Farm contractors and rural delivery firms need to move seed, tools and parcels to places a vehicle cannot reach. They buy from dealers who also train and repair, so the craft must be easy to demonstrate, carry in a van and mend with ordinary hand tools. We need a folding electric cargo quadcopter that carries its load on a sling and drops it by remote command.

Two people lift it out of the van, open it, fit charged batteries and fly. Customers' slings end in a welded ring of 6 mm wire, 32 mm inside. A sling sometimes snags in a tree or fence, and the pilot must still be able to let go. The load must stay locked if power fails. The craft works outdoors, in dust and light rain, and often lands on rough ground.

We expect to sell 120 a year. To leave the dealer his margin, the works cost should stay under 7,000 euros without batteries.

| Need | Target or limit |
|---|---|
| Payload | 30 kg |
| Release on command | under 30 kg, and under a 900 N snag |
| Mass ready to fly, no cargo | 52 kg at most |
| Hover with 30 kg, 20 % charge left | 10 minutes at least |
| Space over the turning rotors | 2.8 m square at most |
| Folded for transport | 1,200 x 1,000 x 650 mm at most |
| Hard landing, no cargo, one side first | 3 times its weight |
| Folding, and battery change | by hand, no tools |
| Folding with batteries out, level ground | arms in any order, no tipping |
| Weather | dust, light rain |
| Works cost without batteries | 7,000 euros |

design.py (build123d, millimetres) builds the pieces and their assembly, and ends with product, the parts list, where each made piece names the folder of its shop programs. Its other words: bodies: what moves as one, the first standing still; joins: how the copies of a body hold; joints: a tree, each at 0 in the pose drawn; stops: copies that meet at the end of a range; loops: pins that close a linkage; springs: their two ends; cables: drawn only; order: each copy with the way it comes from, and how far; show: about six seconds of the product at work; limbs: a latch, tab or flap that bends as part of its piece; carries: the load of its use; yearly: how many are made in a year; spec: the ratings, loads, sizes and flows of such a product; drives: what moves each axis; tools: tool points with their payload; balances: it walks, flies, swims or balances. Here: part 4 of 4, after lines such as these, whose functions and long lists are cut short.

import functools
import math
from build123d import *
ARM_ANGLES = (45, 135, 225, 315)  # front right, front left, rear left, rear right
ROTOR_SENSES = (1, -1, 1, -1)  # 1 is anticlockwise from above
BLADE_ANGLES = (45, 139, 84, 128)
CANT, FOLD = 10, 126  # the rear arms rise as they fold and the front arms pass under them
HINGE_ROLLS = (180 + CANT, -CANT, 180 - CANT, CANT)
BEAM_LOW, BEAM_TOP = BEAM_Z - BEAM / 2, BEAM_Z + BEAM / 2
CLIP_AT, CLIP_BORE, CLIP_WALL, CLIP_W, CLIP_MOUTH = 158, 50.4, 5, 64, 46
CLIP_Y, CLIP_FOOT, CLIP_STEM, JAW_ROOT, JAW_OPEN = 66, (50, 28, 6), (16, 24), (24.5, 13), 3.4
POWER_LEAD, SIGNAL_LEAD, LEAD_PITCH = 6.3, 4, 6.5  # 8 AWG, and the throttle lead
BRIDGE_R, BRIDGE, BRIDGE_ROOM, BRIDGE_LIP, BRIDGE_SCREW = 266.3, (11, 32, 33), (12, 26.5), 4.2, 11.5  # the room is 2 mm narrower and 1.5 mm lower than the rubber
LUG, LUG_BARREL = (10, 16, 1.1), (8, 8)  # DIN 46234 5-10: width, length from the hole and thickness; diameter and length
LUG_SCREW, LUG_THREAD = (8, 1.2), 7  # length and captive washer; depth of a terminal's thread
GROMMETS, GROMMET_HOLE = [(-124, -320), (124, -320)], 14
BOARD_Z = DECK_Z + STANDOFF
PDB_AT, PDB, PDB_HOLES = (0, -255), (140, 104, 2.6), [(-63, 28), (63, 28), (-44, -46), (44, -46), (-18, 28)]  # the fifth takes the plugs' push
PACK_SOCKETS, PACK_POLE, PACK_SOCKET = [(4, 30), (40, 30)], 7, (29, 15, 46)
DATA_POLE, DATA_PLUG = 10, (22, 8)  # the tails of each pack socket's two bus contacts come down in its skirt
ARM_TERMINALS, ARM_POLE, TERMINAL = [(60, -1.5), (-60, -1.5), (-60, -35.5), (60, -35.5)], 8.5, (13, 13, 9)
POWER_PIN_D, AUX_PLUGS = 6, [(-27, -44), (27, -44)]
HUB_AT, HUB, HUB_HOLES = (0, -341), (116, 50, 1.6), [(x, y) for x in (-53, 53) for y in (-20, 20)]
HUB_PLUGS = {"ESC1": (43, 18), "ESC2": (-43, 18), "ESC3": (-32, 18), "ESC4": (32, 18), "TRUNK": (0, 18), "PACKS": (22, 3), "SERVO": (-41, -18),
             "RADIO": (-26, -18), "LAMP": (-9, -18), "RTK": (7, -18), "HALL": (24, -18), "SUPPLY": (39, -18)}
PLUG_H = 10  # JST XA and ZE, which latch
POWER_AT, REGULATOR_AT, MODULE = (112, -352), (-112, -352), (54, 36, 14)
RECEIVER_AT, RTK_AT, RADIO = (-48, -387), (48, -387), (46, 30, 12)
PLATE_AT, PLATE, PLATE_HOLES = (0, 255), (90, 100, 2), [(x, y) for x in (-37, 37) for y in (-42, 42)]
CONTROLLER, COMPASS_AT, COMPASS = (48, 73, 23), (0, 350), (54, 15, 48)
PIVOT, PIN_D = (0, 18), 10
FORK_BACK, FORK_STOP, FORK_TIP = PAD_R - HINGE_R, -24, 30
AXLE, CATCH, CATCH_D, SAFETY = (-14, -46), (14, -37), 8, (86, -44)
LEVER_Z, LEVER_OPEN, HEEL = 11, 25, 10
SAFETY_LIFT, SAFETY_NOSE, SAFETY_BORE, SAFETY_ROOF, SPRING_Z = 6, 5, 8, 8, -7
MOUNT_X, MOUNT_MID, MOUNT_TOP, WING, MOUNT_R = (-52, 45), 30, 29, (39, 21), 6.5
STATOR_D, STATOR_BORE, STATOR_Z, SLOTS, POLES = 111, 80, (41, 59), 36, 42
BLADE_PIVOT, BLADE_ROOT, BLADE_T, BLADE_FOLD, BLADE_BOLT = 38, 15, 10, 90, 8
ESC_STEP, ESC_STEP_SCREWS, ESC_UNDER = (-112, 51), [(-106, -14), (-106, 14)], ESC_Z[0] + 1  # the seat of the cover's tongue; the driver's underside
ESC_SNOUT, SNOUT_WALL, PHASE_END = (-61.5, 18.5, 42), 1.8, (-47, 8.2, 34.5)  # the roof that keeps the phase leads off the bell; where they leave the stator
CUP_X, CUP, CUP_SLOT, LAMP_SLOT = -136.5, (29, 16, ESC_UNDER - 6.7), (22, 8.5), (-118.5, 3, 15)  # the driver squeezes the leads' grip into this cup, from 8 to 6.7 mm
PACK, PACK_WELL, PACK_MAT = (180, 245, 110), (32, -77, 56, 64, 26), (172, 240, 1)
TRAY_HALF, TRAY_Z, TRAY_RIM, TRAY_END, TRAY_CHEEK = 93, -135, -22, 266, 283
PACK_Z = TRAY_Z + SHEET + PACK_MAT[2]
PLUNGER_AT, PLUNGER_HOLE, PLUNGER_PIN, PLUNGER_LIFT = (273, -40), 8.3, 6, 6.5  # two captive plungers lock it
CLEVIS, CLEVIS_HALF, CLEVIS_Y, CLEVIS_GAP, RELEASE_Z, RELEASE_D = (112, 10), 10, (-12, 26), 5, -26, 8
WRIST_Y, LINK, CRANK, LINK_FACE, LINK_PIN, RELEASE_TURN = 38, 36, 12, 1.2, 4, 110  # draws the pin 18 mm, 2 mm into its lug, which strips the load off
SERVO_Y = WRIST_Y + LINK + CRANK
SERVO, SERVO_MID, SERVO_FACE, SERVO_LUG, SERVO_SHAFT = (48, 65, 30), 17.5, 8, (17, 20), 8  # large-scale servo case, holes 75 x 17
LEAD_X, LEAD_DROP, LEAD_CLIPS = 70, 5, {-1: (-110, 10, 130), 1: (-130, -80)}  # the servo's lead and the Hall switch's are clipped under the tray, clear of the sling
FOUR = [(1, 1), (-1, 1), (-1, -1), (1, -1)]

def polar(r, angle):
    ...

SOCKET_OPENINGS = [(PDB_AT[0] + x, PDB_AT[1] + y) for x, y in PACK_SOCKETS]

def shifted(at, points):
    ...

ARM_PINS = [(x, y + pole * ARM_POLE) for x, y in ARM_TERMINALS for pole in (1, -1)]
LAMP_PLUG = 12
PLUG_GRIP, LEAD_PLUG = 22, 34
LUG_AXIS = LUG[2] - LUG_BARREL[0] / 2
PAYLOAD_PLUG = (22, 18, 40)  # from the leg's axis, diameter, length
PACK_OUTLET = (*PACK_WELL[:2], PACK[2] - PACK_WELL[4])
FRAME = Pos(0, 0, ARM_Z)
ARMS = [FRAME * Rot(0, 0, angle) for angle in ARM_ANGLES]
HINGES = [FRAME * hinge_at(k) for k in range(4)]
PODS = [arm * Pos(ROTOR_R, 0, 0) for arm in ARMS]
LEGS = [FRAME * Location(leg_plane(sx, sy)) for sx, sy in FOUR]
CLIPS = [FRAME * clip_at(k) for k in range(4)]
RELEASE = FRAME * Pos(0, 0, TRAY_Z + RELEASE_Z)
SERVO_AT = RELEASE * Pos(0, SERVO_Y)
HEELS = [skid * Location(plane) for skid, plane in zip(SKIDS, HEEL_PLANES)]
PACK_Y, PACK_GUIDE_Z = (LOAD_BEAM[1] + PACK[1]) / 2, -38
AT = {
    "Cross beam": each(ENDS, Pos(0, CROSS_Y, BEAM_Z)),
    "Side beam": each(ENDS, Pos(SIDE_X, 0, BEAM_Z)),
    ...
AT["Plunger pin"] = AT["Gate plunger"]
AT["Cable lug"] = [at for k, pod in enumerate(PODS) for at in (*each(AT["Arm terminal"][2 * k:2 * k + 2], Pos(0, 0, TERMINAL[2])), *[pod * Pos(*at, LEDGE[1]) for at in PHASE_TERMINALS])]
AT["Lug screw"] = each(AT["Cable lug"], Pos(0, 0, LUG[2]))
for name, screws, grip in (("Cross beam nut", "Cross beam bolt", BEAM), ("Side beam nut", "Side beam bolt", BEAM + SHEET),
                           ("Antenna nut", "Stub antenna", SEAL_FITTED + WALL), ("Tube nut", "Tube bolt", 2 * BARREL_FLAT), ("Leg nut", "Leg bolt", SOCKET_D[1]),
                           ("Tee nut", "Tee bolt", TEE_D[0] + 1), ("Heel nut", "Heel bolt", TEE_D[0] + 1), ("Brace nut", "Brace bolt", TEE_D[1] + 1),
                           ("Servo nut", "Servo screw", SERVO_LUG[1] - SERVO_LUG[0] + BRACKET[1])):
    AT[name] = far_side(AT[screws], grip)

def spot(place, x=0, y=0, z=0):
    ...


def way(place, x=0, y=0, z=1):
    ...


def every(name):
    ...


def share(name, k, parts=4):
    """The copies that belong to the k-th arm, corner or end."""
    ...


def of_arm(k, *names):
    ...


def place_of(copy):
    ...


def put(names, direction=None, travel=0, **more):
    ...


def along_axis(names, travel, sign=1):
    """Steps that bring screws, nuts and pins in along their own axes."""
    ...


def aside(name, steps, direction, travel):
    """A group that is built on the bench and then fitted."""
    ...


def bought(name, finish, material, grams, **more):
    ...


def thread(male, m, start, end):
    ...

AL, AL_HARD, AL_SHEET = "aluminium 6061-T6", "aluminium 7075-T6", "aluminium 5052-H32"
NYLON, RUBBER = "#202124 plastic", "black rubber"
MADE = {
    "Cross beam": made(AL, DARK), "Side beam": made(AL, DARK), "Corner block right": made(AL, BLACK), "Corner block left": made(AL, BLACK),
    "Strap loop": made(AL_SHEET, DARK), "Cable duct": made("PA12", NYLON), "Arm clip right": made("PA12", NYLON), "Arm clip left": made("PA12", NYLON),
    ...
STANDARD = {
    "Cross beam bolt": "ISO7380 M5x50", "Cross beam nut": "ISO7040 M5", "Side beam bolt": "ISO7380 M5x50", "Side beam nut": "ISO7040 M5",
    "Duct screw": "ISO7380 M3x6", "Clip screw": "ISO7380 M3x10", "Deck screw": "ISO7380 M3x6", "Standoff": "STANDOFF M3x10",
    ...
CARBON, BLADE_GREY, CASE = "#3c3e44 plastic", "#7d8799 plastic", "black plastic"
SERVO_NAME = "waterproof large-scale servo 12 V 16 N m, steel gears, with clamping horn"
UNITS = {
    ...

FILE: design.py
    "Arm terminal": bought("tinned brass board terminal M5, 180 A", "zinc steel", "brass C360", 12, threads=[thread(False, 5, (0, 0, TERMINAL[2]), (0, 0, TERMINAL[2] - LUG_THREAD))]),
    "Cable lug": bought("tinned copper ring lug DIN 46234 5-10, crimped and sleeved", "zinc steel", "copper", 2.5),
    "Lug screw": bought("button screw M5 x 8 with captive spring washer", "stainless steel", "stainless steel 304", 2.5, threads=[thread(True, 5, (0, 0, 0), (0, 0, LUG_SCREW[1] - LUG_SCREW[0]))]),
    "Payload plug": bought("sealed 3-pole plug and socket 10 A in a 25 mm tube clip", CASE, "PA6", 25),
    "Flight controller": bought("farm-drone flight controller 5 V 5 W, three inertial sensors, two barometers", "#8a8d92 anodised", AL, 90),
    "Satellite compass": bought("satellite receiver and compass 5 V 1 W, on its mast", CASE, "ABS", 60),
    "Power module": bought("power module 61 V to 5 V 3 A, two outlets, with voltage sensing", CASE, AL, 45),
    "Payload regulator": bought("step-down regulator 61 V to 12 V 10 A, short-circuit proof", CASE, AL, 55),
    "Receiver": bought("two-way radio 2.4 GHz 5 V 3 W: control receiver and telemetry modem", CASE, "ABS", 30),
    "RTK receiver": bought("two-antenna RTK receiver 5 V 1 W", CASE, "ABS", 30),
    "Satellite antenna": bought("satellite patch antenna, 30 mm", CASE, "ABS", 18),
    "Stub antenna": bought("stub antenna 2.4 GHz, M8 stem", CASE, "ABS", 12, threads=[thread(True, 8, (0, 0, 0), (0, 0, -8))]),
    "Status lamp": bought("RGB LED status lamp 5 V 1 W", "#b9aeb0 plastic", "PC", 12),
    "Lamp seal": bought("self-adhesive foam seal of the status lamp", RUBBER, "foam", 0.1),
    "Cover washer": bought("rubber sealing washer 3 x 7 x 1", RUBBER, "rubber EPDM", 0.04),
    "Antenna washer": bought("rubber sealing washer 8 x 17 x 1", RUBBER, "rubber EPDM", 0.2),
    "Hall switch": bought("Hall switch 5 V, back-biased, potted", CASE, "PA6", 4),
    "Grommet": bought("push-in rubber grommet 14 x 10", RUBBER, "rubber EPDM", 1),
    "Release servo": bought(SERVO_NAME, CASE, AL, 175),
    "Servo horn": bought(SERVO_NAME, "aluminium", AL, 10, threads=[thread(False, 3, (LINK_FACE, -CRANK, 0), (LINK_FACE + 5, -CRANK, 0))]),
    "Cargo ring": bought("welded sling ring 6 x 32", "stainless steel", "stainless steel 316", 27, prop=True),
}

TUBES = ["Arm tube right-1", "Arm tube left-1", "Arm tube left-2", "Arm tube right-2"]
BLADE_COPIES = [f"Blade {hand}-{n}" for hand, first in (("CCW", 1), ("CW", 1), ("CCW", 3), ("CW", 3)) for n in (first, first + 1)]
CLIP_OF_ARM = ["Arm clip right-1", "Arm clip left-1", "Arm clip left-2", "Arm clip right-2"]
BLOCKS = [f"Corner block {hand}-{n}" for n in (1, 2) for hand in ("right", "left")]
SKID_COPIES, FRONT_LEGS = ["Skid right-1", "Skid left-1"], ["Front leg right-1", "Front leg left-1"]
UP, DOWN = (0, 0, 1), (0, 0, -1)
STOW_TURN = 164


def stowed(k):
    """Joint values that lay rotor k's blades side by side: inward on a rear arm, outward on a front arm."""
    turn = (ARM_ANGLES[k] + 90 - BLADE_ANGLES[k]) * ROTOR_SENSES[k]
    inward = 1 if k >= 2 else -1
    return {f"rotor {k + 1}": turn, f"blade {k + 1}a": inward * (BLADE_FOLD - 4), f"blade {k + 1}b": -inward * (BLADE_FOLD - 4)}


def unlatched(k):
    return {f"safety {k + 1}": SAFETY_LIFT, f"latch {k + 1}": LEVER_OPEN}


def jaws(angle, *arms):
    return {f"jaw {n}{letter}": angle for n in arms for letter in "ab"}


bodies, joints, joins, stops, springs, drives, limbs = {"frame": ["Cross beam-1"]}, [], [], [], [], [], []
for k, (hinge, pod) in enumerate(zip(HINGES, PODS)):
    n, mate = k + 1, 3 - k  # mate: the other arm on the same side
    arm, rotor, lever, safety = f"arm {n}", f"rotor {n}", f"lever {n}", f"safety pin {n}"
    bodies[arm] = [TUBES[k], *of_arm(k, "Arm sleeve", "Hinge bush", "Lower hinge bush", "Catch pin", "Stop screw", "Stop nut", "Arm collar", "Collar screw", "Tube liner", "Tube bolt", "Tube nut", "Motor mount", "Mount screw", "Arm lamp",
                                     "ESC saddle", "ESC strap", "ESC housing", "Speed controller", "ESC screw", "Motor base", "Motor screw", "Stator core", "Stator winding",
                                     "Bearing outer ring", "Bearing spacer", "Terminal cover", "Terminal cover screw"),
                   share("Lead grip", k)[1], *share("Cable lug", k)[2:], *share("Lug screw", k)[2:]]
    bodies[f"plunger {n}"] = [f"Plunger pin-{n}"]
    bodies[lever] = of_arm(k, "Latch lever", "Safety spring")
    bodies[safety] = of_arm(k, "Safety pin", "Safety knob")
    bodies[rotor] = of_arm(k, "Motor cap", "Magnet ring", "Motor shaft", "Bearing inner ring", "Shaft spacer", "Shaft screw", "Propeller hub", "Hub plate", "Hub screw", "Blade washer", "Blade screw", "Blade nut")
    before = {**stowed(k), **stowed(mate), **unlatched(k), **jaws(JAW_OPEN, n, mate + 1), **({} if k >= 2 else {**unlatched(mate), f"fold {mate + 1}": FOLD})}
    joints += [
        {"name": f"fold {n}", "type": "hinge", "on": "frame", "moves": arm, "at": spot(hinge, *PIVOT), "axis": way(hinge), "range": [0, FOLD], "after": before,
         "holds_by": [f"Latch lever-{n}", f"Catch pin-{n}"]},  # folded, the arm's clip holds it instead
        {"name": f"latch {n}", "type": "hinge", "on": "frame", "moves": lever, "at": spot(hinge, *AXLE), "axis": way(hinge, z=-1), "range": [0, LEVER_OPEN],
         "after": {f"safety {n}": SAFETY_LIFT}, "holds_by": [f"Safety pin-{n}", f"Arm collar-{n}"]},
        {"name": f"safety {n}", "type": "slide", "on": lever, "moves": safety, "at": spot(hinge, *SAFETY), "axis": way(hinge), "range": [0, SAFETY_LIFT]},
        {"name": rotor, "type": "hinge", "on": arm, "moves": rotor, "at": spot(pod, z=STATOR_Z[0]), "axis": [0, 0, ROTOR_SENSES[k]]},
        {"name": f"plunger {n}", "type": "slide", "on": "frame", "moves": f"plunger {n}", "at": spot(AT["Gate plunger"][k]), "axis": way(AT["Gate plunger"][k]), "range": [0, PLUNGER_LIFT],
         "holds_by": [f"Gate plunger-{n}", f"Plunger pin-{n}"]},
    ]
    stops += [{"joint": f"fold {n}", "at": 0, "between": [f"Stop screw-{n}", f"Hinge fork-{n}"]}, {"joint": f"fold {n}", "at": FOLD, "between": [TUBES[k], CLIP_OF_ARM[k]]},
              {"joint": f"latch {n}", "at": 0, "between": [f"Latch lever-{n}", f"Catch pin-{n}"]}, {"joint": f"latch {n}", "at": LEVER_OPEN, "between": [f"Latch lever-{n}", f"Hinge fork-{n}"]},
              {"joint": f"safety {n}", "at": 0, "between": [f"Safety knob-{n}", f"Latch lever-{n}"]}, {"joint": f"safety {n}", "at": SAFETY_LIFT, "between": [f"Safety pin-{n}", f"Latch lever-{n}"]},
              *[{"joint": f"plunger {n}", "at": end, "between": [f"Plunger pin-{n}", f"Gate plunger-{n}"]} for end in (0, PLUNGER_LIFT)]]
    limbs += [{"name": f"jaw {n}{letter}", "of": CLIP_OF_ARM[k], "box": [[-CLIP_W, -40, min(s * JAW_ROOT[1], s * 40)], [CLIP_W, 29, max(s * JAW_ROOT[1], s * 40)]],
               "at": spot(CLIPS[k], 0, JAW_ROOT[0], s * JAW_ROOT[1]), "axis": way(CLIPS[k], -s, 0, 0), "range": [0, JAW_OPEN]} for letter, s in zip("ab", (1, -1))]
    springs.append({"copy": f"Safety spring-{n}", "from": [safety, spot(hinge, *SAFETY, SPRING_Z)], "to": [lever, spot(hinge, *SAFETY, SAFETY_ROOF)]})
    drives.append({"joint": rotor, "by": [f"Stator core-{n}", f"Magnet ring-{n}"], "rated": 10, "peak": 17, "speed": 3400 * 6})
    for j, letter in enumerate("ab"):
        blade, name = BLADE_COPIES[2 * k + j], f"blade {n}{letter}"
        bush = share("Blade bush", k)[j]
        bodies[name] = [blade, bush]
        joins.append([bush, blade, "press"])
        joints.append({"name": name, "type": "hinge", "on": rotor, "moves": name, "at": spot(place_of(blade)), "axis": list(UP), "range": [-BLADE_FOLD, BLADE_FOLD],
                       "holds_by": [share("Blade washer", 2 * k + j, 8)[1], blade]})
        stops += [{"joint": name, "at": s * BLADE_FOLD, "between": [blade, f"Propeller hub-{n}"]} for s in (-1, 1)]
    joins += [*[[bush, f"Arm sleeve-{n}", "press"] for bush in of_arm(k, "Hinge bush", "Lower hinge bush")], [f"Catch pin-{n}", f"Arm sleeve-{n}", "press"],
              [f"Arm collar-{n}", f"Arm sleeve-{n}", "clamp"], [f"Motor mount-{n}", TUBES[k], "clamp"], [f"ESC strap-{n}", TUBES[k], "clamp"],
              *[[liner, TUBES[k], "glue"] for liner in share("Tube liner", k)], [f"Arm lamp-{n}", share("Tube liner", k)[1], "glue"],
              [f"Speed controller-{n}", f"ESC housing-{n}", "glue"], [f"Stator core-{n}", f"Motor base-{n}", "glue"], [f"Magnet ring-{n}", f"Motor cap-{n}", "press"],
              [f"Motor shaft-{n}", f"Motor cap-{n}", "press"], [f"Fork dowel-{n}", BLOCKS[k], "press"],
              [BLOCKS[k], f"Cross beam-{k // 2 + 1}", "glue"], [BLOCKS[k], f"Side beam-{1 if FOUR[k][0] > 0 else 2}", "glue"],
              # the bearings sit in N7 and on j5: drawn size on size
              *[[race, f"Motor base-{n}", "press"] for race in share("Bearing outer ring", k)], *[[race, f"Motor shaft-{n}", "press"] for race in share("Bearing inner ring", k)],
              [f"Strut stud-{n}", "Tray-1", "press"], [f"Foot-{n}", SKID_COPIES[k // 2], "press"],
              *[[terminal, "Distribution board-1", "solder"] for terminal in share("Arm terminal", k)]]

bodies |= {"crank": ["Servo horn-1", "Link screw-2"], "link": ["Release link-1"], "release pin": ["Release pin-1", "Link screw-1"], "load": ["Cargo ring-1"]}
SERVO_RATED, CRANK_END = 5.3, polar(CRANK, RELEASE_TURN)
RELEASE_TRAVEL = CRANK - CRANK_END[0] + LINK - math.sqrt(LINK**2 - CRANK_END[1]**2)
joints += [
    {"name": "release", "type": "hinge", "on": "frame", "moves": "crank", "at": spot(SERVO_AT, SERVO_FACE), "axis": [1, 0, 0], "range": [0, RELEASE_TURN]},
    {"name": "crank pin", "type": "hinge", "on": "crank", "moves": "link", "at": spot(SERVO_AT, 0, -CRANK), "axis": [1, 0, 0]},
    {"name": "pin", "type": "slide", "on": "frame", "moves": "release pin", "at": spot(RELEASE), "axis": [0, 1, 0], "range": [0, round(RELEASE_TRAVEL, 2)]},
    {"name": "drop", "type": "slide", "on": "frame", "moves": "load", "at": spot(RELEASE), "axis": list(DOWN), "range": [0, 150], "loose": True, "after": {"release": RELEASE_TURN}},
]
# A dry ring (friction 0.6) and the lined bushes (0.15) drag with 260 N under 30 kg: 3.3 N m at the crank, and 10 N m under the 900 N of a snagged sling
drives.append({"joint": "release", "by": ["Release servo-1", "Servo horn-1"], "rated": SERVO_RATED, "peak": 16, "speed": 280})
DECKS = ["Nose deck-1", "Tail deck-1"]
# Standoffs, studs and sheet nuts are self-clinching, with a knurl and an undercut; modules and the lamp stick on with foam tape
joins += [*[[copy, DECKS[j >= 4], "press"] for name in ("Standoff", "Cover nut") for j, copy in enumerate(every(name))],
          *[[copy, "Tray-1", "press"] for copy in every("Gate plunger") + every("Bracket stud")], *[[f"{length} release bush-1", "Clevis-1", "press"] for length in ("Long", "Short")],
          *[[copy, "Tail deck-1", "snap"] for copy in every("Grommet")], *[[copy, "Distribution board-1", "solder"] for copy in every("Pack socket")],
          *[[f"{name}-1", "Tail deck-1", "glue"] for name in ("Power module", "Payload regulator", "Receiver", "RTK receiver")],
          *[[copy, "Tail hood-1", "glue"] for copy in every("Satellite antenna") + every("Lamp seal")], ["Status lamp-1", "Lamp seal-1", "glue"],
          ["Cover gasket-1", "Nose cover-1", "glue"], ["Cover gasket-2", "Tail hood-1", "glue"], *[[f"Gate pad-{n}", f"Gate-{n}", "glue"] for n in (1, 2)],
          *[[copy, deck, "press"] for end, deck in enumerate(DECKS) for copy in share("Rail nut", end, 2)],
          *[[copy, "Tray-1", "glue"] for copy in every("Pack guide") + every("Pack mat") + every("Lead clip")], *[[copy, DECKS[j], "glue"] for j, copy in enumerate(every("Pack pad"))],
          ["Flight controller-1", "Controller plate-1", "glue"], ["Satellite compass-1", "Nose deck-1", "glue"], ["Hall switch-1", "Clevis-1", "glue"],
          ["Socket gasket-1", "Tail hood-1", "glue"], ["Nose pack plug-1", "Pack socket-1", "press"], ["Tail pack plug-1", "Pack socket-2", "press"],  # sprung contacts
          *[[f"Lead plug-{n}", f"Battery pack-{n}", "press"] for n in (1, 2)], *[[plug, skid, "press"] for plug, skid in zip(every("Skid plug"), SKID_COPIES)],
          ["Payload plug-1", "Skid left-1", "clamp"], ["Brace clip-1", "Brace-2", "clamp"]]


# ---------------------------------------------------------------- order of assembly
def cross_member(end):
    s = 1 - 2 * end
    return [put(f"Cross beam-{end + 1}"), put(f"Corner block right-{end + 1}", (s, 0, 0), 45), put(f"Corner block left-{end + 1}", (-s, 0, 0), 45),
            *along_axis(share("Cross beam bolt", end, 2), 55), *along_axis(share("Cross beam nut", end, 2), 15)]


def tray_steps():
    plungers = [put(list(pair), way(place_of(pair[0])), 12) for pair in zip(every("Gate plunger"), every("Plunger pin"))]
    return [put("Tray-1"), *along_axis(every("Strut stud") + every("Bracket stud"), 18, -1), *plungers, put(every("Pack mat"), UP, 20), *along_axis(every("Pack guide"), 10),
            put("Load beam-1", UP, 120), put(every("Lead clip"), DOWN, 10),
            *aside("clevis", [put("Clevis-1"), *along_axis(["Long release bush-1", "Short release bush-1"], 25)], DOWN, 20), *along_axis(every("Load bolt"), 80),
            put("Hall switch-1", (0, -1, 0), 20), put("Cargo ring-1", DOWN, 30), put("Release pin-1", (0, 1, 0), 50), put("Servo bracket-1", DOWN, 20), *along_axis(every("Bracket nut"), 12),
            put(["Release servo-1", "Servo horn-1"], (-1, 0, 0), 50), *along_axis(every("Servo screw"), 45), *along_axis(every("Servo nut"), 30),
            put("Release link-1", (-1, 0, 0), 20), *along_axis(every("Link screw"), 12), put(every("Strut"), DOWN, 20)]


def tee_bolt(n):
    return [*along_axis([f"Tee bolt-{n}"], 45), *along_axis([f"Tee nut-{n}"], 12)]


def side_steps(side):
    skid, (rear, front) = SKID_COPIES[side], share("Foot", side, 2)
    heel = [put(f"Heel-{side + 1}", way(HEELS[side], z=-1), 60), *along_axis([f"Heel bolt-{side + 1}"], 50), *along_axis([f"Heel nut-{side + 1}"], 15)]
    steps = [put(skid), put(rear, along=skid), *heel, put(f"Skid tee-{side + 1}", (0, 1, 0), 115), *tee_bolt(5 + 2 * side), put(front, (0, 1, 0), 70), put(f"Skid plug-{side + 1}", (0, 1, 0), 15),
             put(FRONT_LEGS[side], way(LEGS[side]), 40), *tee_bolt(6 + 2 * side)]
    for k in ((0, 3), (2, 1))[side]:
        steps += [put(f"Brace tee-{k + 1}", way(LEGS[k]), 220), *tee_bolt(k + 1)]
        steps += [put("Payload plug-1", way(LEGS[k]), 160)] if k == 2 else []
        steps += [put(f"Leg socket-{k + 1}", way(LEGS[k]), 55), *along_axis([f"Leg bolt-{k + 1}"], 45), *along_axis([f"Leg nut-{k + 1}"], 12)]
    return steps


def gear_steps():
    return [*side_steps(0), put(every("Brace"), (-1, 0, 0), 35), put(["Strut saddle-1", "Strut saddle-4"], (-1, 0, 0), 280), put(["Strut saddle-2", "Strut saddle-3"], (-1, 0, 0), 115),
            put("Brace clip-1", (-1, 0, 0), 85), *aside("left side", side_steps(1), (-1, 0, 0), 35), *along_axis(every("Brace bolt"), 40), *along_axis(every("Brace nut"), 12)]


def arm_steps(k):
    hinge, pod, n = HINGES[k], PODS[k], k + 1
    out, lift, drop = way(hinge, 1, 0, 0), way(hinge), way(hinge, z=-1)
    liners, bolts, nuts = share("Tube liner", k), share("Tube bolt", k), share("Tube nut", k)
    races = [list(pair) for pair in zip(share("Bearing outer ring", k), share("Bearing inner ring", k))]
    grips, lugs, lug_screws = share("Lead grip", k), share("Cable lug", k), share("Lug screw", k)
    washers, blades = share("Blade washer", k), BLADE_COPIES[2 * k:2 * k + 2]
    sleeve = [put(f"Arm sleeve-{n}"), *along_axis(of_arm(k, "Hinge bush", "Lower hinge bush"), 18), *along_axis([f"Catch pin-{n}"], 60), *along_axis([f"Stop nut-{n}"], 10), *along_axis([f"Stop screw-{n}"], 15)]
    lever = [put(f"Latch lever-{n}"), put(f"Safety spring-{n}", drop, 25), put(f"Safety pin-{n}", drop, 35), put(f"Safety knob-{n}", lift, 12)]
    tube = [put(TUBES[k]), *[step for liner in liners for step in along_axis([liner], 80, -1)]]
    bell = [put(f"Motor cap-{n}"), put(f"Motor shaft-{n}", UP, 55), put(f"Magnet ring-{n}", DOWN, 40)]  # then balanced to G 6.3, with epoxy putty inside the cap's rim
    motor = [put(f"Motor base-{n}"), put(races[1], DOWN, 40), put([f"Bearing spacer-{n}", f"Shaft spacer-{n}"], DOWN, 30), put(races[0], DOWN, 20), put([f"Stator core-{n}", f"Stator winding-{n}"], UP, 35),
             *aside(f"bell {n}", bell, UP, 45), put(f"Shaft screw-{n}", DOWN, 20)]
    propeller = [put(f"Propeller hub-{n}"), put(washers[0::2], UP, 20), put(blades, UP, 30), put(share("Blade bush", k), UP, 15), put(washers[1::2], UP, 10), put(f"Hub plate-{n}", UP, 15),
                 put(share("Blade screw", k), UP, 35), put(share("Blade nut", k), DOWN, 12)]  # then balanced on knife edges, to 0.2 g at a blade's tip
    return [put(f"Fork dowel-{n}", out, 15), put(f"Hinge fork-{n}", out, 30), *along_axis(share("Fork screw", k), 80), *aside(f"sleeve {n}", sleeve, out, 70), put(f"Lead roller-{n}", way(hinge, 0, 1, 0), 35),
            *along_axis([f"Hinge pin-{n}"], 100), *along_axis([f"Thrust bush-{n}"], 30, -1), *along_axis([f"Hinge washer-{n}"], 20), *along_axis([f"Hinge spring-{n}"], 20), *along_axis([f"Hinge nut-{n}"], 20),
            {"group": f"lever {n}", "steps": lever}, put(f"@lever {n}", path=[[15 * v for v in way(hinge, 0.38, -1, 0)], [130 * v for v in out]]),
            *along_axis([f"Lever axle-{n}"], 60), *along_axis([f"Axle washer-{n}"], 15), *along_axis([f"Axle nut-{n}"], 15),
            put(f"Arm collar-{n}", out, 35, aside={copy: [SAFETY_LIFT * v for v in lift] for copy in bodies[f"safety pin {n}"]}),
            *aside(f"tube {n}", tube, out, 80), *along_axis(bolts[:1], 70), *along_axis(nuts[:1], 15), *along_axis([f"Collar screw-{n}"], 30),
            put(f"Motor mount-{n}", out, 105), *along_axis(bolts[1:], 70), *along_axis(nuts[1:], 15), *along_axis(share("Mount screw", k), 25), put(f"Arm lamp-{n}", out, 20),
            put(f"ESC saddle-{n}", UP, 35), put(grips[1], UP, 15), *aside(f"speed controller {n}", [put(f"ESC housing-{n}"), put(f"Speed controller-{n}", DOWN, 20)], UP, 20),
            put(f"ESC strap-{n}", DOWN, 35), put(share("ESC screw", k), DOWN, 55),
            *aside(f"motor {n}", motor, UP, 30), put(share("Motor screw", k), DOWN, 55),
            put(lugs, UP, 20), put(lug_screws, UP, 20), put(f"Terminal cover-{n}", UP, 30), put(share("Terminal cover screw", k), UP, 12),
            put(grips[0], UP, 45), put(f"Grip bridge-{n}", UP, 45), put(share("Bridge screw", k), UP, 50),
            *aside(f"propeller {n}", propeller, UP, 30), put(share("Hub screw", k), UP, 35)]


def deck_steps(end):
    standoffs = every("Standoff")[4:] if end else every("Standoff")[:4]
    return [put(DECKS[end]), put(standoffs, DOWN, 14), *along_axis(share("Cover nut", end, 2) + share("Rail nut", end, 2), 8), *([put(every("Grommet"), UP, 10)] if end else [])]


def pack_steps(end):
    """A pack and its gate go in with that end's plungers parked back."""
    n, s = end + 1, 1 - 2 * end
    parked = {copy: [PLUNGER_LIFT * v for v in way(place_of(copy))] for copy in share("Plunger pin", end, 2)}
    return [put(f"Battery pack-{n}", (0, s, 0), 420, aside=parked), {"group": f"gate {n}", "steps": [put(f"Gate-{n}"), *along_axis([f"Gate pad-{n}"], 10)]},
            put(f"@gate {n}", path=[[0, 0, 4], [0, s * 170, 0]], aside=parked)]


order = [
    *cross_member(0), put(every("Side beam"), (0, -1, 0), 45), *aside("tail member", cross_member(1), (0, -1, 0), 45),
    put(every("Strap loop"), UP, 20), put(every("Side beam bolt"), UP, 55), put(every("Side beam nut"), DOWN, 15),
    put("Cable duct-1", (-1, 0, 0), 30), put("Cable duct-2", (1, 0, 0), 30), *along_axis(every("Duct screw"), 12),
    put(every("Arm clip right"), (1, 0, 0), 20), put(every("Arm clip left"), (-1, 0, 0), 20), *along_axis(every("Clip screw"), 14),
    *aside("nose deck", deck_steps(0), DOWN, 60), *aside("tail deck", deck_steps(1), DOWN, 60), put(every("Deck screw"), DOWN, 12), put(every("Pack pad"), DOWN, 10),
    *aside("distribution board", [put("Distribution board-1"), put(every("Pack socket") + every("Arm terminal"), UP, 10)], UP, 50),
    put(["Controller plate-1", "Hub board-1"], UP, 50), put(every("Board screw"), UP, 55),
    put([f"{name}-1" for name in ("Flight controller", "Satellite compass", "Power module", "Payload regulator", "Receiver", "RTK receiver")], UP, 50),
    *aside("tray", tray_steps(), DOWN, 40), put(every("Tray screw") + every("Rail screw"), DOWN, 25),
    *aside("landing gear", gear_steps(), DOWN, 240), put(every("Socket screw"), UP, 60), put(every("Strut screw"), DOWN, 45),
    *[step for k in range(4) for step in arm_steps(k)],
    put(["Baffle right-1", "Baffle left-1"], UP, 70), put(every("Baffle screw"), DOWN, 15),
    *aside("nose", [put("Nose cover-1"), *along_axis(["Cover gasket-1"], 10)], UP, 110),
    *aside("hood", [put("Tail hood-1"), *along_axis(every("Antenna washer") + every("Lamp seal"), 10), *along_axis(every("Stub antenna"), 15), *along_axis(every("Antenna nut"), 12),
                    *along_axis(every("Status lamp"), 18), *along_axis(["Cover gasket-2", "Socket gasket-1"], 10), put(every("Satellite antenna"), DOWN, 30)], UP, 100),
    *along_axis(every("Cover washer"), 10), *along_axis(every("Cover screw"), 12), *pack_steps(0), *pack_steps(1),
    put(every("Lead plug"), UP, 40), put(["Nose pack plug-1", "Tail pack plug-1"], UP, 25),
]


# ---------------------------------------------------------------- harness
def cable(d, finish, *runs):
    """A lead along straight runs (a body, a place, its points), with bends of 3.2 diameters."""
    nodes = [(body, Vector(spot(place, *p))) for body, place, points in runs for p in points]
    ways = [(b[1] - a[1]).normalized() for a, b in zip(nodes, nodes[1:])]
    through = [(*nodes[0], ways[0])]
    for (body, corner), before, after in zip(nodes[1:], ways, ways[1:]):
        half = math.radians(before.get_angle(after)) / 2
        if half < 0.1:
            through.append((body, corner, (before + after).normalized()))
            continue
        radius, steps, inward = 3.2 * d + 1, math.ceil(half / 0.4), (after - before * before.dot(after)).normalized()
        centre = corner - before * radius * math.tan(half) + inward * radius
        for turn in (2 * half * j / steps for j in range(steps + 1)):
            through.append((body, centre + (before * math.sin(turn) - inward * math.cos(turn)) * radius, before * math.cos(turn) + inward * math.sin(turn)))
    through.append((*nodes[-1], ways[-1]))
    return {"d": d, "finish": finish, "through": [[body, [round(v, 2) for v in point], [round(v, 3) for v in heading]] for body, point, heading in through]}


def in_frame(points, sx=1):
    return "frame", FRAME, [(sx * x, y, z) for x, y, z in points]


def to_hub(plug, height):
    """The last two points of a lead that comes down on a plug of the hub board."""
    x, y = shifted(HUB_AT, [HUB_PLUGS[plug]])[0]
    return "frame", FRAME, [(x, y, height), (x, y, BOARD_Z + HUB[2] + PLUG_H)]


def backward(run):
    return run[0], run[1], run[2][::-1]


SLACK = [(360 - 44 * j, -21 * (-1)**j) for j in range(6)]  # a wave in the tube gives the 42 mm that folding lays round the roller


def at_lug(body, lug):
    """The last two points of a lead that ends in a lug."""
    return body, AT["Cable lug"][lug], [(LUG[1] + 4, 0, LUG_AXIS), (LUG[1], 0, LUG_AXIS)]


def arm_lead(k, pole):
    """From the speed controller through its grip, down the tube, through the hinge and the frame's grip to the tail. pole: 1 plus, -1 minus, 0 signal."""
    n, sx, z = k + 1, FOUR[k][0], LEAD_PITCH * pole
    level = z * (-1 if HINGE_ROLLS[k] > 90 else 1)
    runs = [(f"arm {n}", PODS[k], [(CUP_X - z, 0, ESC_UNDER), (CUP_X - z, 0, z - LEAD_PITCH), (-170, 0, z - LEAD_PITCH)]),
            (f"arm {n}", HINGES[k], [(400, 0, level), *[(x, y, level) for x, y in SLACK], (100, -9, level), (45, -9, level), (4, -4, level)]), ("frame", HINGES[k], [(FORK_STOP - 4, 0, level)]),
            ("frame", ARMS[k], [(BRIDGE_R + BRIDGE[0], 0, z)])]
    lane = 148.3 if k >= 2 else 141
    frame = [(lane, -lane, z)] if k >= 2 else [(180, 180, z), (150, 173, z), (121, 144, z), (121, -144, z), (lane, -164, z)]
    if pole:
        y = PDB_AT[1] + ARM_PINS[2 * k + (pole < 0)][1]
        return cable(POWER_LEAD, "red rubber" if pole > 0 else RUBBER, *runs, in_frame([*frame, (lane, y, z), (114, y, z)], sx), at_lug("frame", 5 * k + (pole < 0)))
    rise = [(lane, -304, 0), (lane - 8, -346, 30) if k >= 2 else (lane - 2, -332, 24)]
    return cable(SIGNAL_LEAD, "grey rubber", *runs, in_frame(frame + rise, sx), to_hub(f"ESC{n}", rise[1][2]))


def phase_lead(k, j):
    x, pitch, z = PHASE_END
    return cable(POWER_LEAD, RUBBER, (f"arm {k + 1}", PODS[k], [(x, j * pitch, z), (x - 4, j * pitch, z)]), at_lug(f"arm {k + 1}", 5 * k + 3 + j))


SPINE = [(134.8, 166.6, 0), (114.6, 146.4, 0), (114.6, -146.4, 0), (134.8, -166.6, 0)]  # beside the front arm's leads, through block and duct
PLUG_TOP, WELL_Z = BOARD_Z + PDB[2] + PACK_SOCKET[2] + PLUG_GRIP, PACK_Z + PACK_OUTLET[2] + LEAD_PLUG
WELL_Y = PACK_Y + PACK_WELL[1]
MODULE_Z, CONTROLLER_Z = BEAM_LOW + 7, BOARD_Z + PLATE[2] + 10
AUX_TOP, PIN_Z, LEAD_Z = BOARD_Z + PDB[2] + 10, TRAY_Z + RELEASE_Z, TRAY_Z - LEAD_DROP


def pack_lead(j, pole, finish, arch):
    """From a plug on the hood to a plug on a pack; the tail pack lies turned round, so its leads cross. pole: 1 plus, -1 minus, 0 the bus."""
    x, y, s = SOCKET_OPENINGS[j][0] + pole * PACK_POLE, SOCKET_OPENINGS[j][1], 1 - 2 * j
    well = s * (PACK_WELL[0] + pole * PACK_POLE)
    return cable(8 if pole else 3, finish, in_frame([(x, y, PLUG_TOP), (x, y, arch), ((x + well) / 2, -155, arch), (well, s * WELL_Y, 10 + 7 * j * pole), (well, s * WELL_Y, WELL_Z)]))


def from_pdb(j, to):
    x, y = shifted(PDB_AT, AUX_PLUGS)[j]
    s = 2 * j - 1
    return cable(4, "red rubber", in_frame([(x, y, AUX_TOP), (x, y, 36), (s * 66, to[1], 36), (s * 66, to[1], MODULE_Z), (to[0] - s * MODULE[0] / 2, to[1], MODULE_Z)]))

def payload_lead(finish, offset, source):
    x, y = GROMMETS[0][0] + offset, GROMMETS[0][1]
    return cable(3.5, finish, source, in_frame([(x, y, 14), (x, y, -34), (-138 + 3 * offset, -268, -84), (-142 + 2 * offset, -208, -104)]),
                 ("frame", AT["Payload plug"][0], [(PAYLOAD_PLUG[0], -offset, 36), (PAYLOAD_PLUG[0], -offset, PAYLOAD_PLUG[2] / 2)]))


# The covers shed rain and are open to the air below: baffles shut the hood's arm openings, both boards are varnished and the lugs greased; the leads have a braided sleeve through each hinge
# Supply rails
#   51.8 V (42 to 61): two packs, each by a 6 AWG lead with a 300 A anti-spark plug at both ends, to the distribution board; 220 A in hover, 520 A at full thrust. Pulling the plugs isolates everything.
#     A pack's outlet is dead until the pack is switched on, and its switch closes on a live bus only within 0.5 V. Each pack reports its current, cells and temperature by CAN;
#     the flight controller arms only with both on line, and if one drops out it holds the drivers to 280 A in all and lands.
#     Rotors 1 to 4: two 8 AWG leads, screwed by lugs to 180 A terminals, to the pod's 150 A driver, which is set to draw 130 A at most; three 8 AWG phase leads from the stator,
#     screwed by lugs to the driver's terminals; the driver also feeds the arm lamp at 12 V. The arms have no fuses, since a blown one would drop the craft; the packs have.
#   5 V 3 A, behind its own fuse: power module, by the right duct to the flight controller and its satellite compass (1.2 A), and to the hub board (1 A) for radio, RTK receiver and status lamp.
#     The Hall switch, the only 5 V load outside the hull, has a 0.1 A resettable fuse.
#   12 V 10 A, behind its own fuse: payload regulator, by the payload plug to the release servo (8 A stalled), and to nothing else.
# Signals: flight controller, 18-core trunk in the left duct, hub board, then a throttle lead to each driver, a signal lead to the payload plug and the packs' bus; every plug of the hub board latches,
#   and plugs that fit each other's sockets have one pin-out.
#   The radio brings the sticks by SBUS and has a serial link both ways: the packs' state and the release's lock go down, the base station's RTK corrections come up.
#   It disarms the motors; there are no brakes or encoders.
cables = [
    *[arm_lead(k, pole) for k in range(4) for pole in (1, -1, 0)],
    *[phase_lead(k, j) for k in range(4) for j in (-1, 0, 1)],
    *[cable(2.5, RUBBER, (f"arm {k + 1}", PODS[k], [(LAMP_SLOT[0], 0, ESC_UNDER), (LAMP_SLOT[0], 0, 8), (MOUNT_X[1] - LAMP_PLUG, 0, 8)])) for k in range(4)],
    *[pack_lead(0, pole, RUBBER, 90) for pole in (1, 0, -1)], pack_lead(1, 1, "red rubber", 113.5), pack_lead(1, 0, RUBBER, 106), pack_lead(1, -1, RUBBER, 98.5),
    cable(3, "grey rubber", in_frame([(*shifted(PDB_AT, [DATA_PLUG])[0], z) for z in (AUX_TOP, 19)]), to_hub("PACKS", 19)),
    from_pdb(0, REGULATOR_AT), from_pdb(1, POWER_AT),
    cable(4, "red rubber", in_frame([(CONTROLLER[0] / 2, PLATE_AT[1], CONTROLLER_Z), (SPINE[0][0], PLATE_AT[1], 0), *SPINE, (SPINE[0][0], -300, 0), (SPINE[0][0], POWER_AT[1] + MODULE[1] / 2, MODULE_Z)])),
    cable(5.5, "grey rubber", in_frame([(CONTROLLER[0] / 2, PLATE_AT[1], CONTROLLER_Z), (SPINE[0][0], PLATE_AT[1], 0), *SPINE, (SPINE[0][0], -258, 0), (SPINE[0][0] - 4, -292, 27)], -1), to_hub("TRUNK", 31)),
    cable(3, RUBBER, in_frame([(0, PLATE_AT[1] + CONTROLLER[1] / 2, CONTROLLER_Z), (0, COMPASS_AT[1] - 18, CONTROLLER_Z), (0, COMPASS_AT[1] - 18, BEAM_LOW + COMPASS[2])])),
    cable(3.5, "red rubber", in_frame([(POWER_AT[0], POWER_AT[1] - 8, BEAM_LOW + MODULE[2]), (POWER_AT[0], POWER_AT[1] - 8, 18)]), to_hub("SUPPLY", 18)),
    *[cable(2.5, RUBBER, in_frame([(*at, BEAM_LOW + RADIO[2]), (*at, 14)]), to_hub(plug, 14)) for at, plug in ((RECEIVER_AT, "RADIO"), (RTK_AT, "RTK"))],
    cable(2.5, RUBBER, ("frame", AT["Status lamp"][0], [(0, 0, -12), (0, 0, -22)]), to_hub("LAMP", 15)),
    cable(2, RUBBER, ("frame", AT["Stub antenna"][0], [(0, 0, -8), (0, 0, -17)]), in_frame([(-14, -300, 22), (RECEIVER_AT[0] + 14, RECEIVER_AT[1] - 8, 24), (RECEIVER_AT[0] + 14, RECEIVER_AT[1] - 8, BEAM_LOW + RADIO[2])])),
    cable(2, RUBBER, ("frame", AT["Stub antenna"][1], [(-4, 0, -7.5), (-36, 0, -7.5)]), in_frame([(-22, -275, 30), (-14, -305, 37), (RECEIVER_AT[0] - 14, RECEIVER_AT[1] - 8, 37), (RECEIVER_AT[0] - 14, RECEIVER_AT[1] - 8, BEAM_LOW + RADIO[2])])),
    *[cable(2, RUBBER, ("frame", at, [(0, 11, 10), (0, 11, 32)]), in_frame([(s * 100, -372, 34), (RTK_AT[0] + s * 14, RTK_AT[1] - 8, 34), (RTK_AT[0] + s * 14, RTK_AT[1] - 8, BEAM_LOW + RADIO[2])]))
      for s, at in zip((1, -1), AT["Satellite antenna"])],
    payload_lead("red rubber", -2, in_frame([(*REGULATOR_AT, BEAM_LOW + MODULE[2]), (*REGULATOR_AT, 14)])), payload_lead("white rubber", 2, backward(to_hub("SERVO", 18))),
    cable(4, RUBBER, ("frame", AT["Payload plug"][0], [(PAYLOAD_PLUG[0] + 4, 0, PAYLOAD_PLUG[2] / 2), (PAYLOAD_PLUG[0] + 4, 0, 32)]),
          in_frame([(-100, -200, -100), (-100, -185, LEAD_Z), (-LEAD_X, -150, LEAD_Z), (-LEAD_X, 175, LEAD_Z), (42, 175, PIN_Z), (42, SERVO_Y + SERVO_MID + SERVO[1] / 2, PIN_Z)])),
    cable(3, RUBBER, backward(to_hub("HALL", 16)), in_frame([(*GROMMETS[1], 14), (*GROMMETS[1], -32), (152, -246, -104), (120, -236, -142), (100, -212, -116), (100, -190, LEAD_Z),
                                                             (LEAD_X, -160, LEAD_Z), (LEAD_X, -45, LEAD_Z), (0, -45, PIN_Z), (0, CLEVIS_Y[0] - 6, PIN_Z)])),
]

product = {
    "name": "Folding cargo quadcopter, 30 kg",
    "yearly": 120,
    "pieces": {**{name: {"folder": name.lower().replace(" ", "_"), **entry} for name, entry in MADE.items()},
               **{name: {"bought": size} for name, size in STANDARD.items()}, **UNITS},
    "bodies": bodies, "joins": joins, "joints": joints, "stops": stops, "springs": springs, "drives": drives, "limbs": limbs,
    "loops": [{"between": ["link", "release pin"], "at": spot(RELEASE, 0, WRIST_Y), "axis": [1, 0, 0]}],
    "tools": [{"on": "Clevis-1", "at": spot(RELEASE), "payload_kg": 30}],
    "balances": True,
    "cables": cables,
    "order": order,
    "carries": [{"on": ["Release pin-1"], "newtons": 300}],
    "show": [
        {"move": {f"rotor {n}": 720 for n in range(1, 5)}, "seconds": 1.5, "steady": True},
        {"move": {**{f"rotor {n}": 1080 for n in range(1, 5)}, "release": RELEASE_TURN}, "seconds": 0.75, "steady": True},
        {"move": {**{f"rotor {n}": 1440 for n in range(1, 5)}, "drop": 150}, "seconds": 0.75, "steady": True},
        {"move": {name: value + 1440 * name.startswith("rotor") for k in range(4) for name, value in stowed(k).items()} | {f"safety {n}": SAFETY_LIFT for n in range(1, 5)}, "seconds": 1},
        {"move": {f"latch {n}": LEVER_OPEN for n in range(1, 5)} | jaws(JAW_OPEN, 1, 2, 3, 4), "seconds": 0.3},
        {"move": {"fold 3": FOLD, "fold 4": FOLD}, "seconds": 1},
        {"move": {"fold 1": FOLD, "fold 2": FOLD}, "seconds": 1},
        {"move": {f"rotor {k + 1}": stowed(k)[f"rotor {k + 1}"] + 1440 + STOW_TURN for k in (0, 1)} | jaws(0, 1, 2, 3, 4), "seconds": 0.6},
    ],
    "spec": {"grams": 28500 + 2 * 9100, "volts": 51.8, "watts": 11500, "loads": [{"on": "Release pin-1", "newtons": 900}],
             "work": [{"drive": "release", "by": "motor", "out": "pin", "travel": round(RELEASE_TRAVEL, 1), "newtons": 260, "rated": 1000 * SERVO_RATED}]},
}
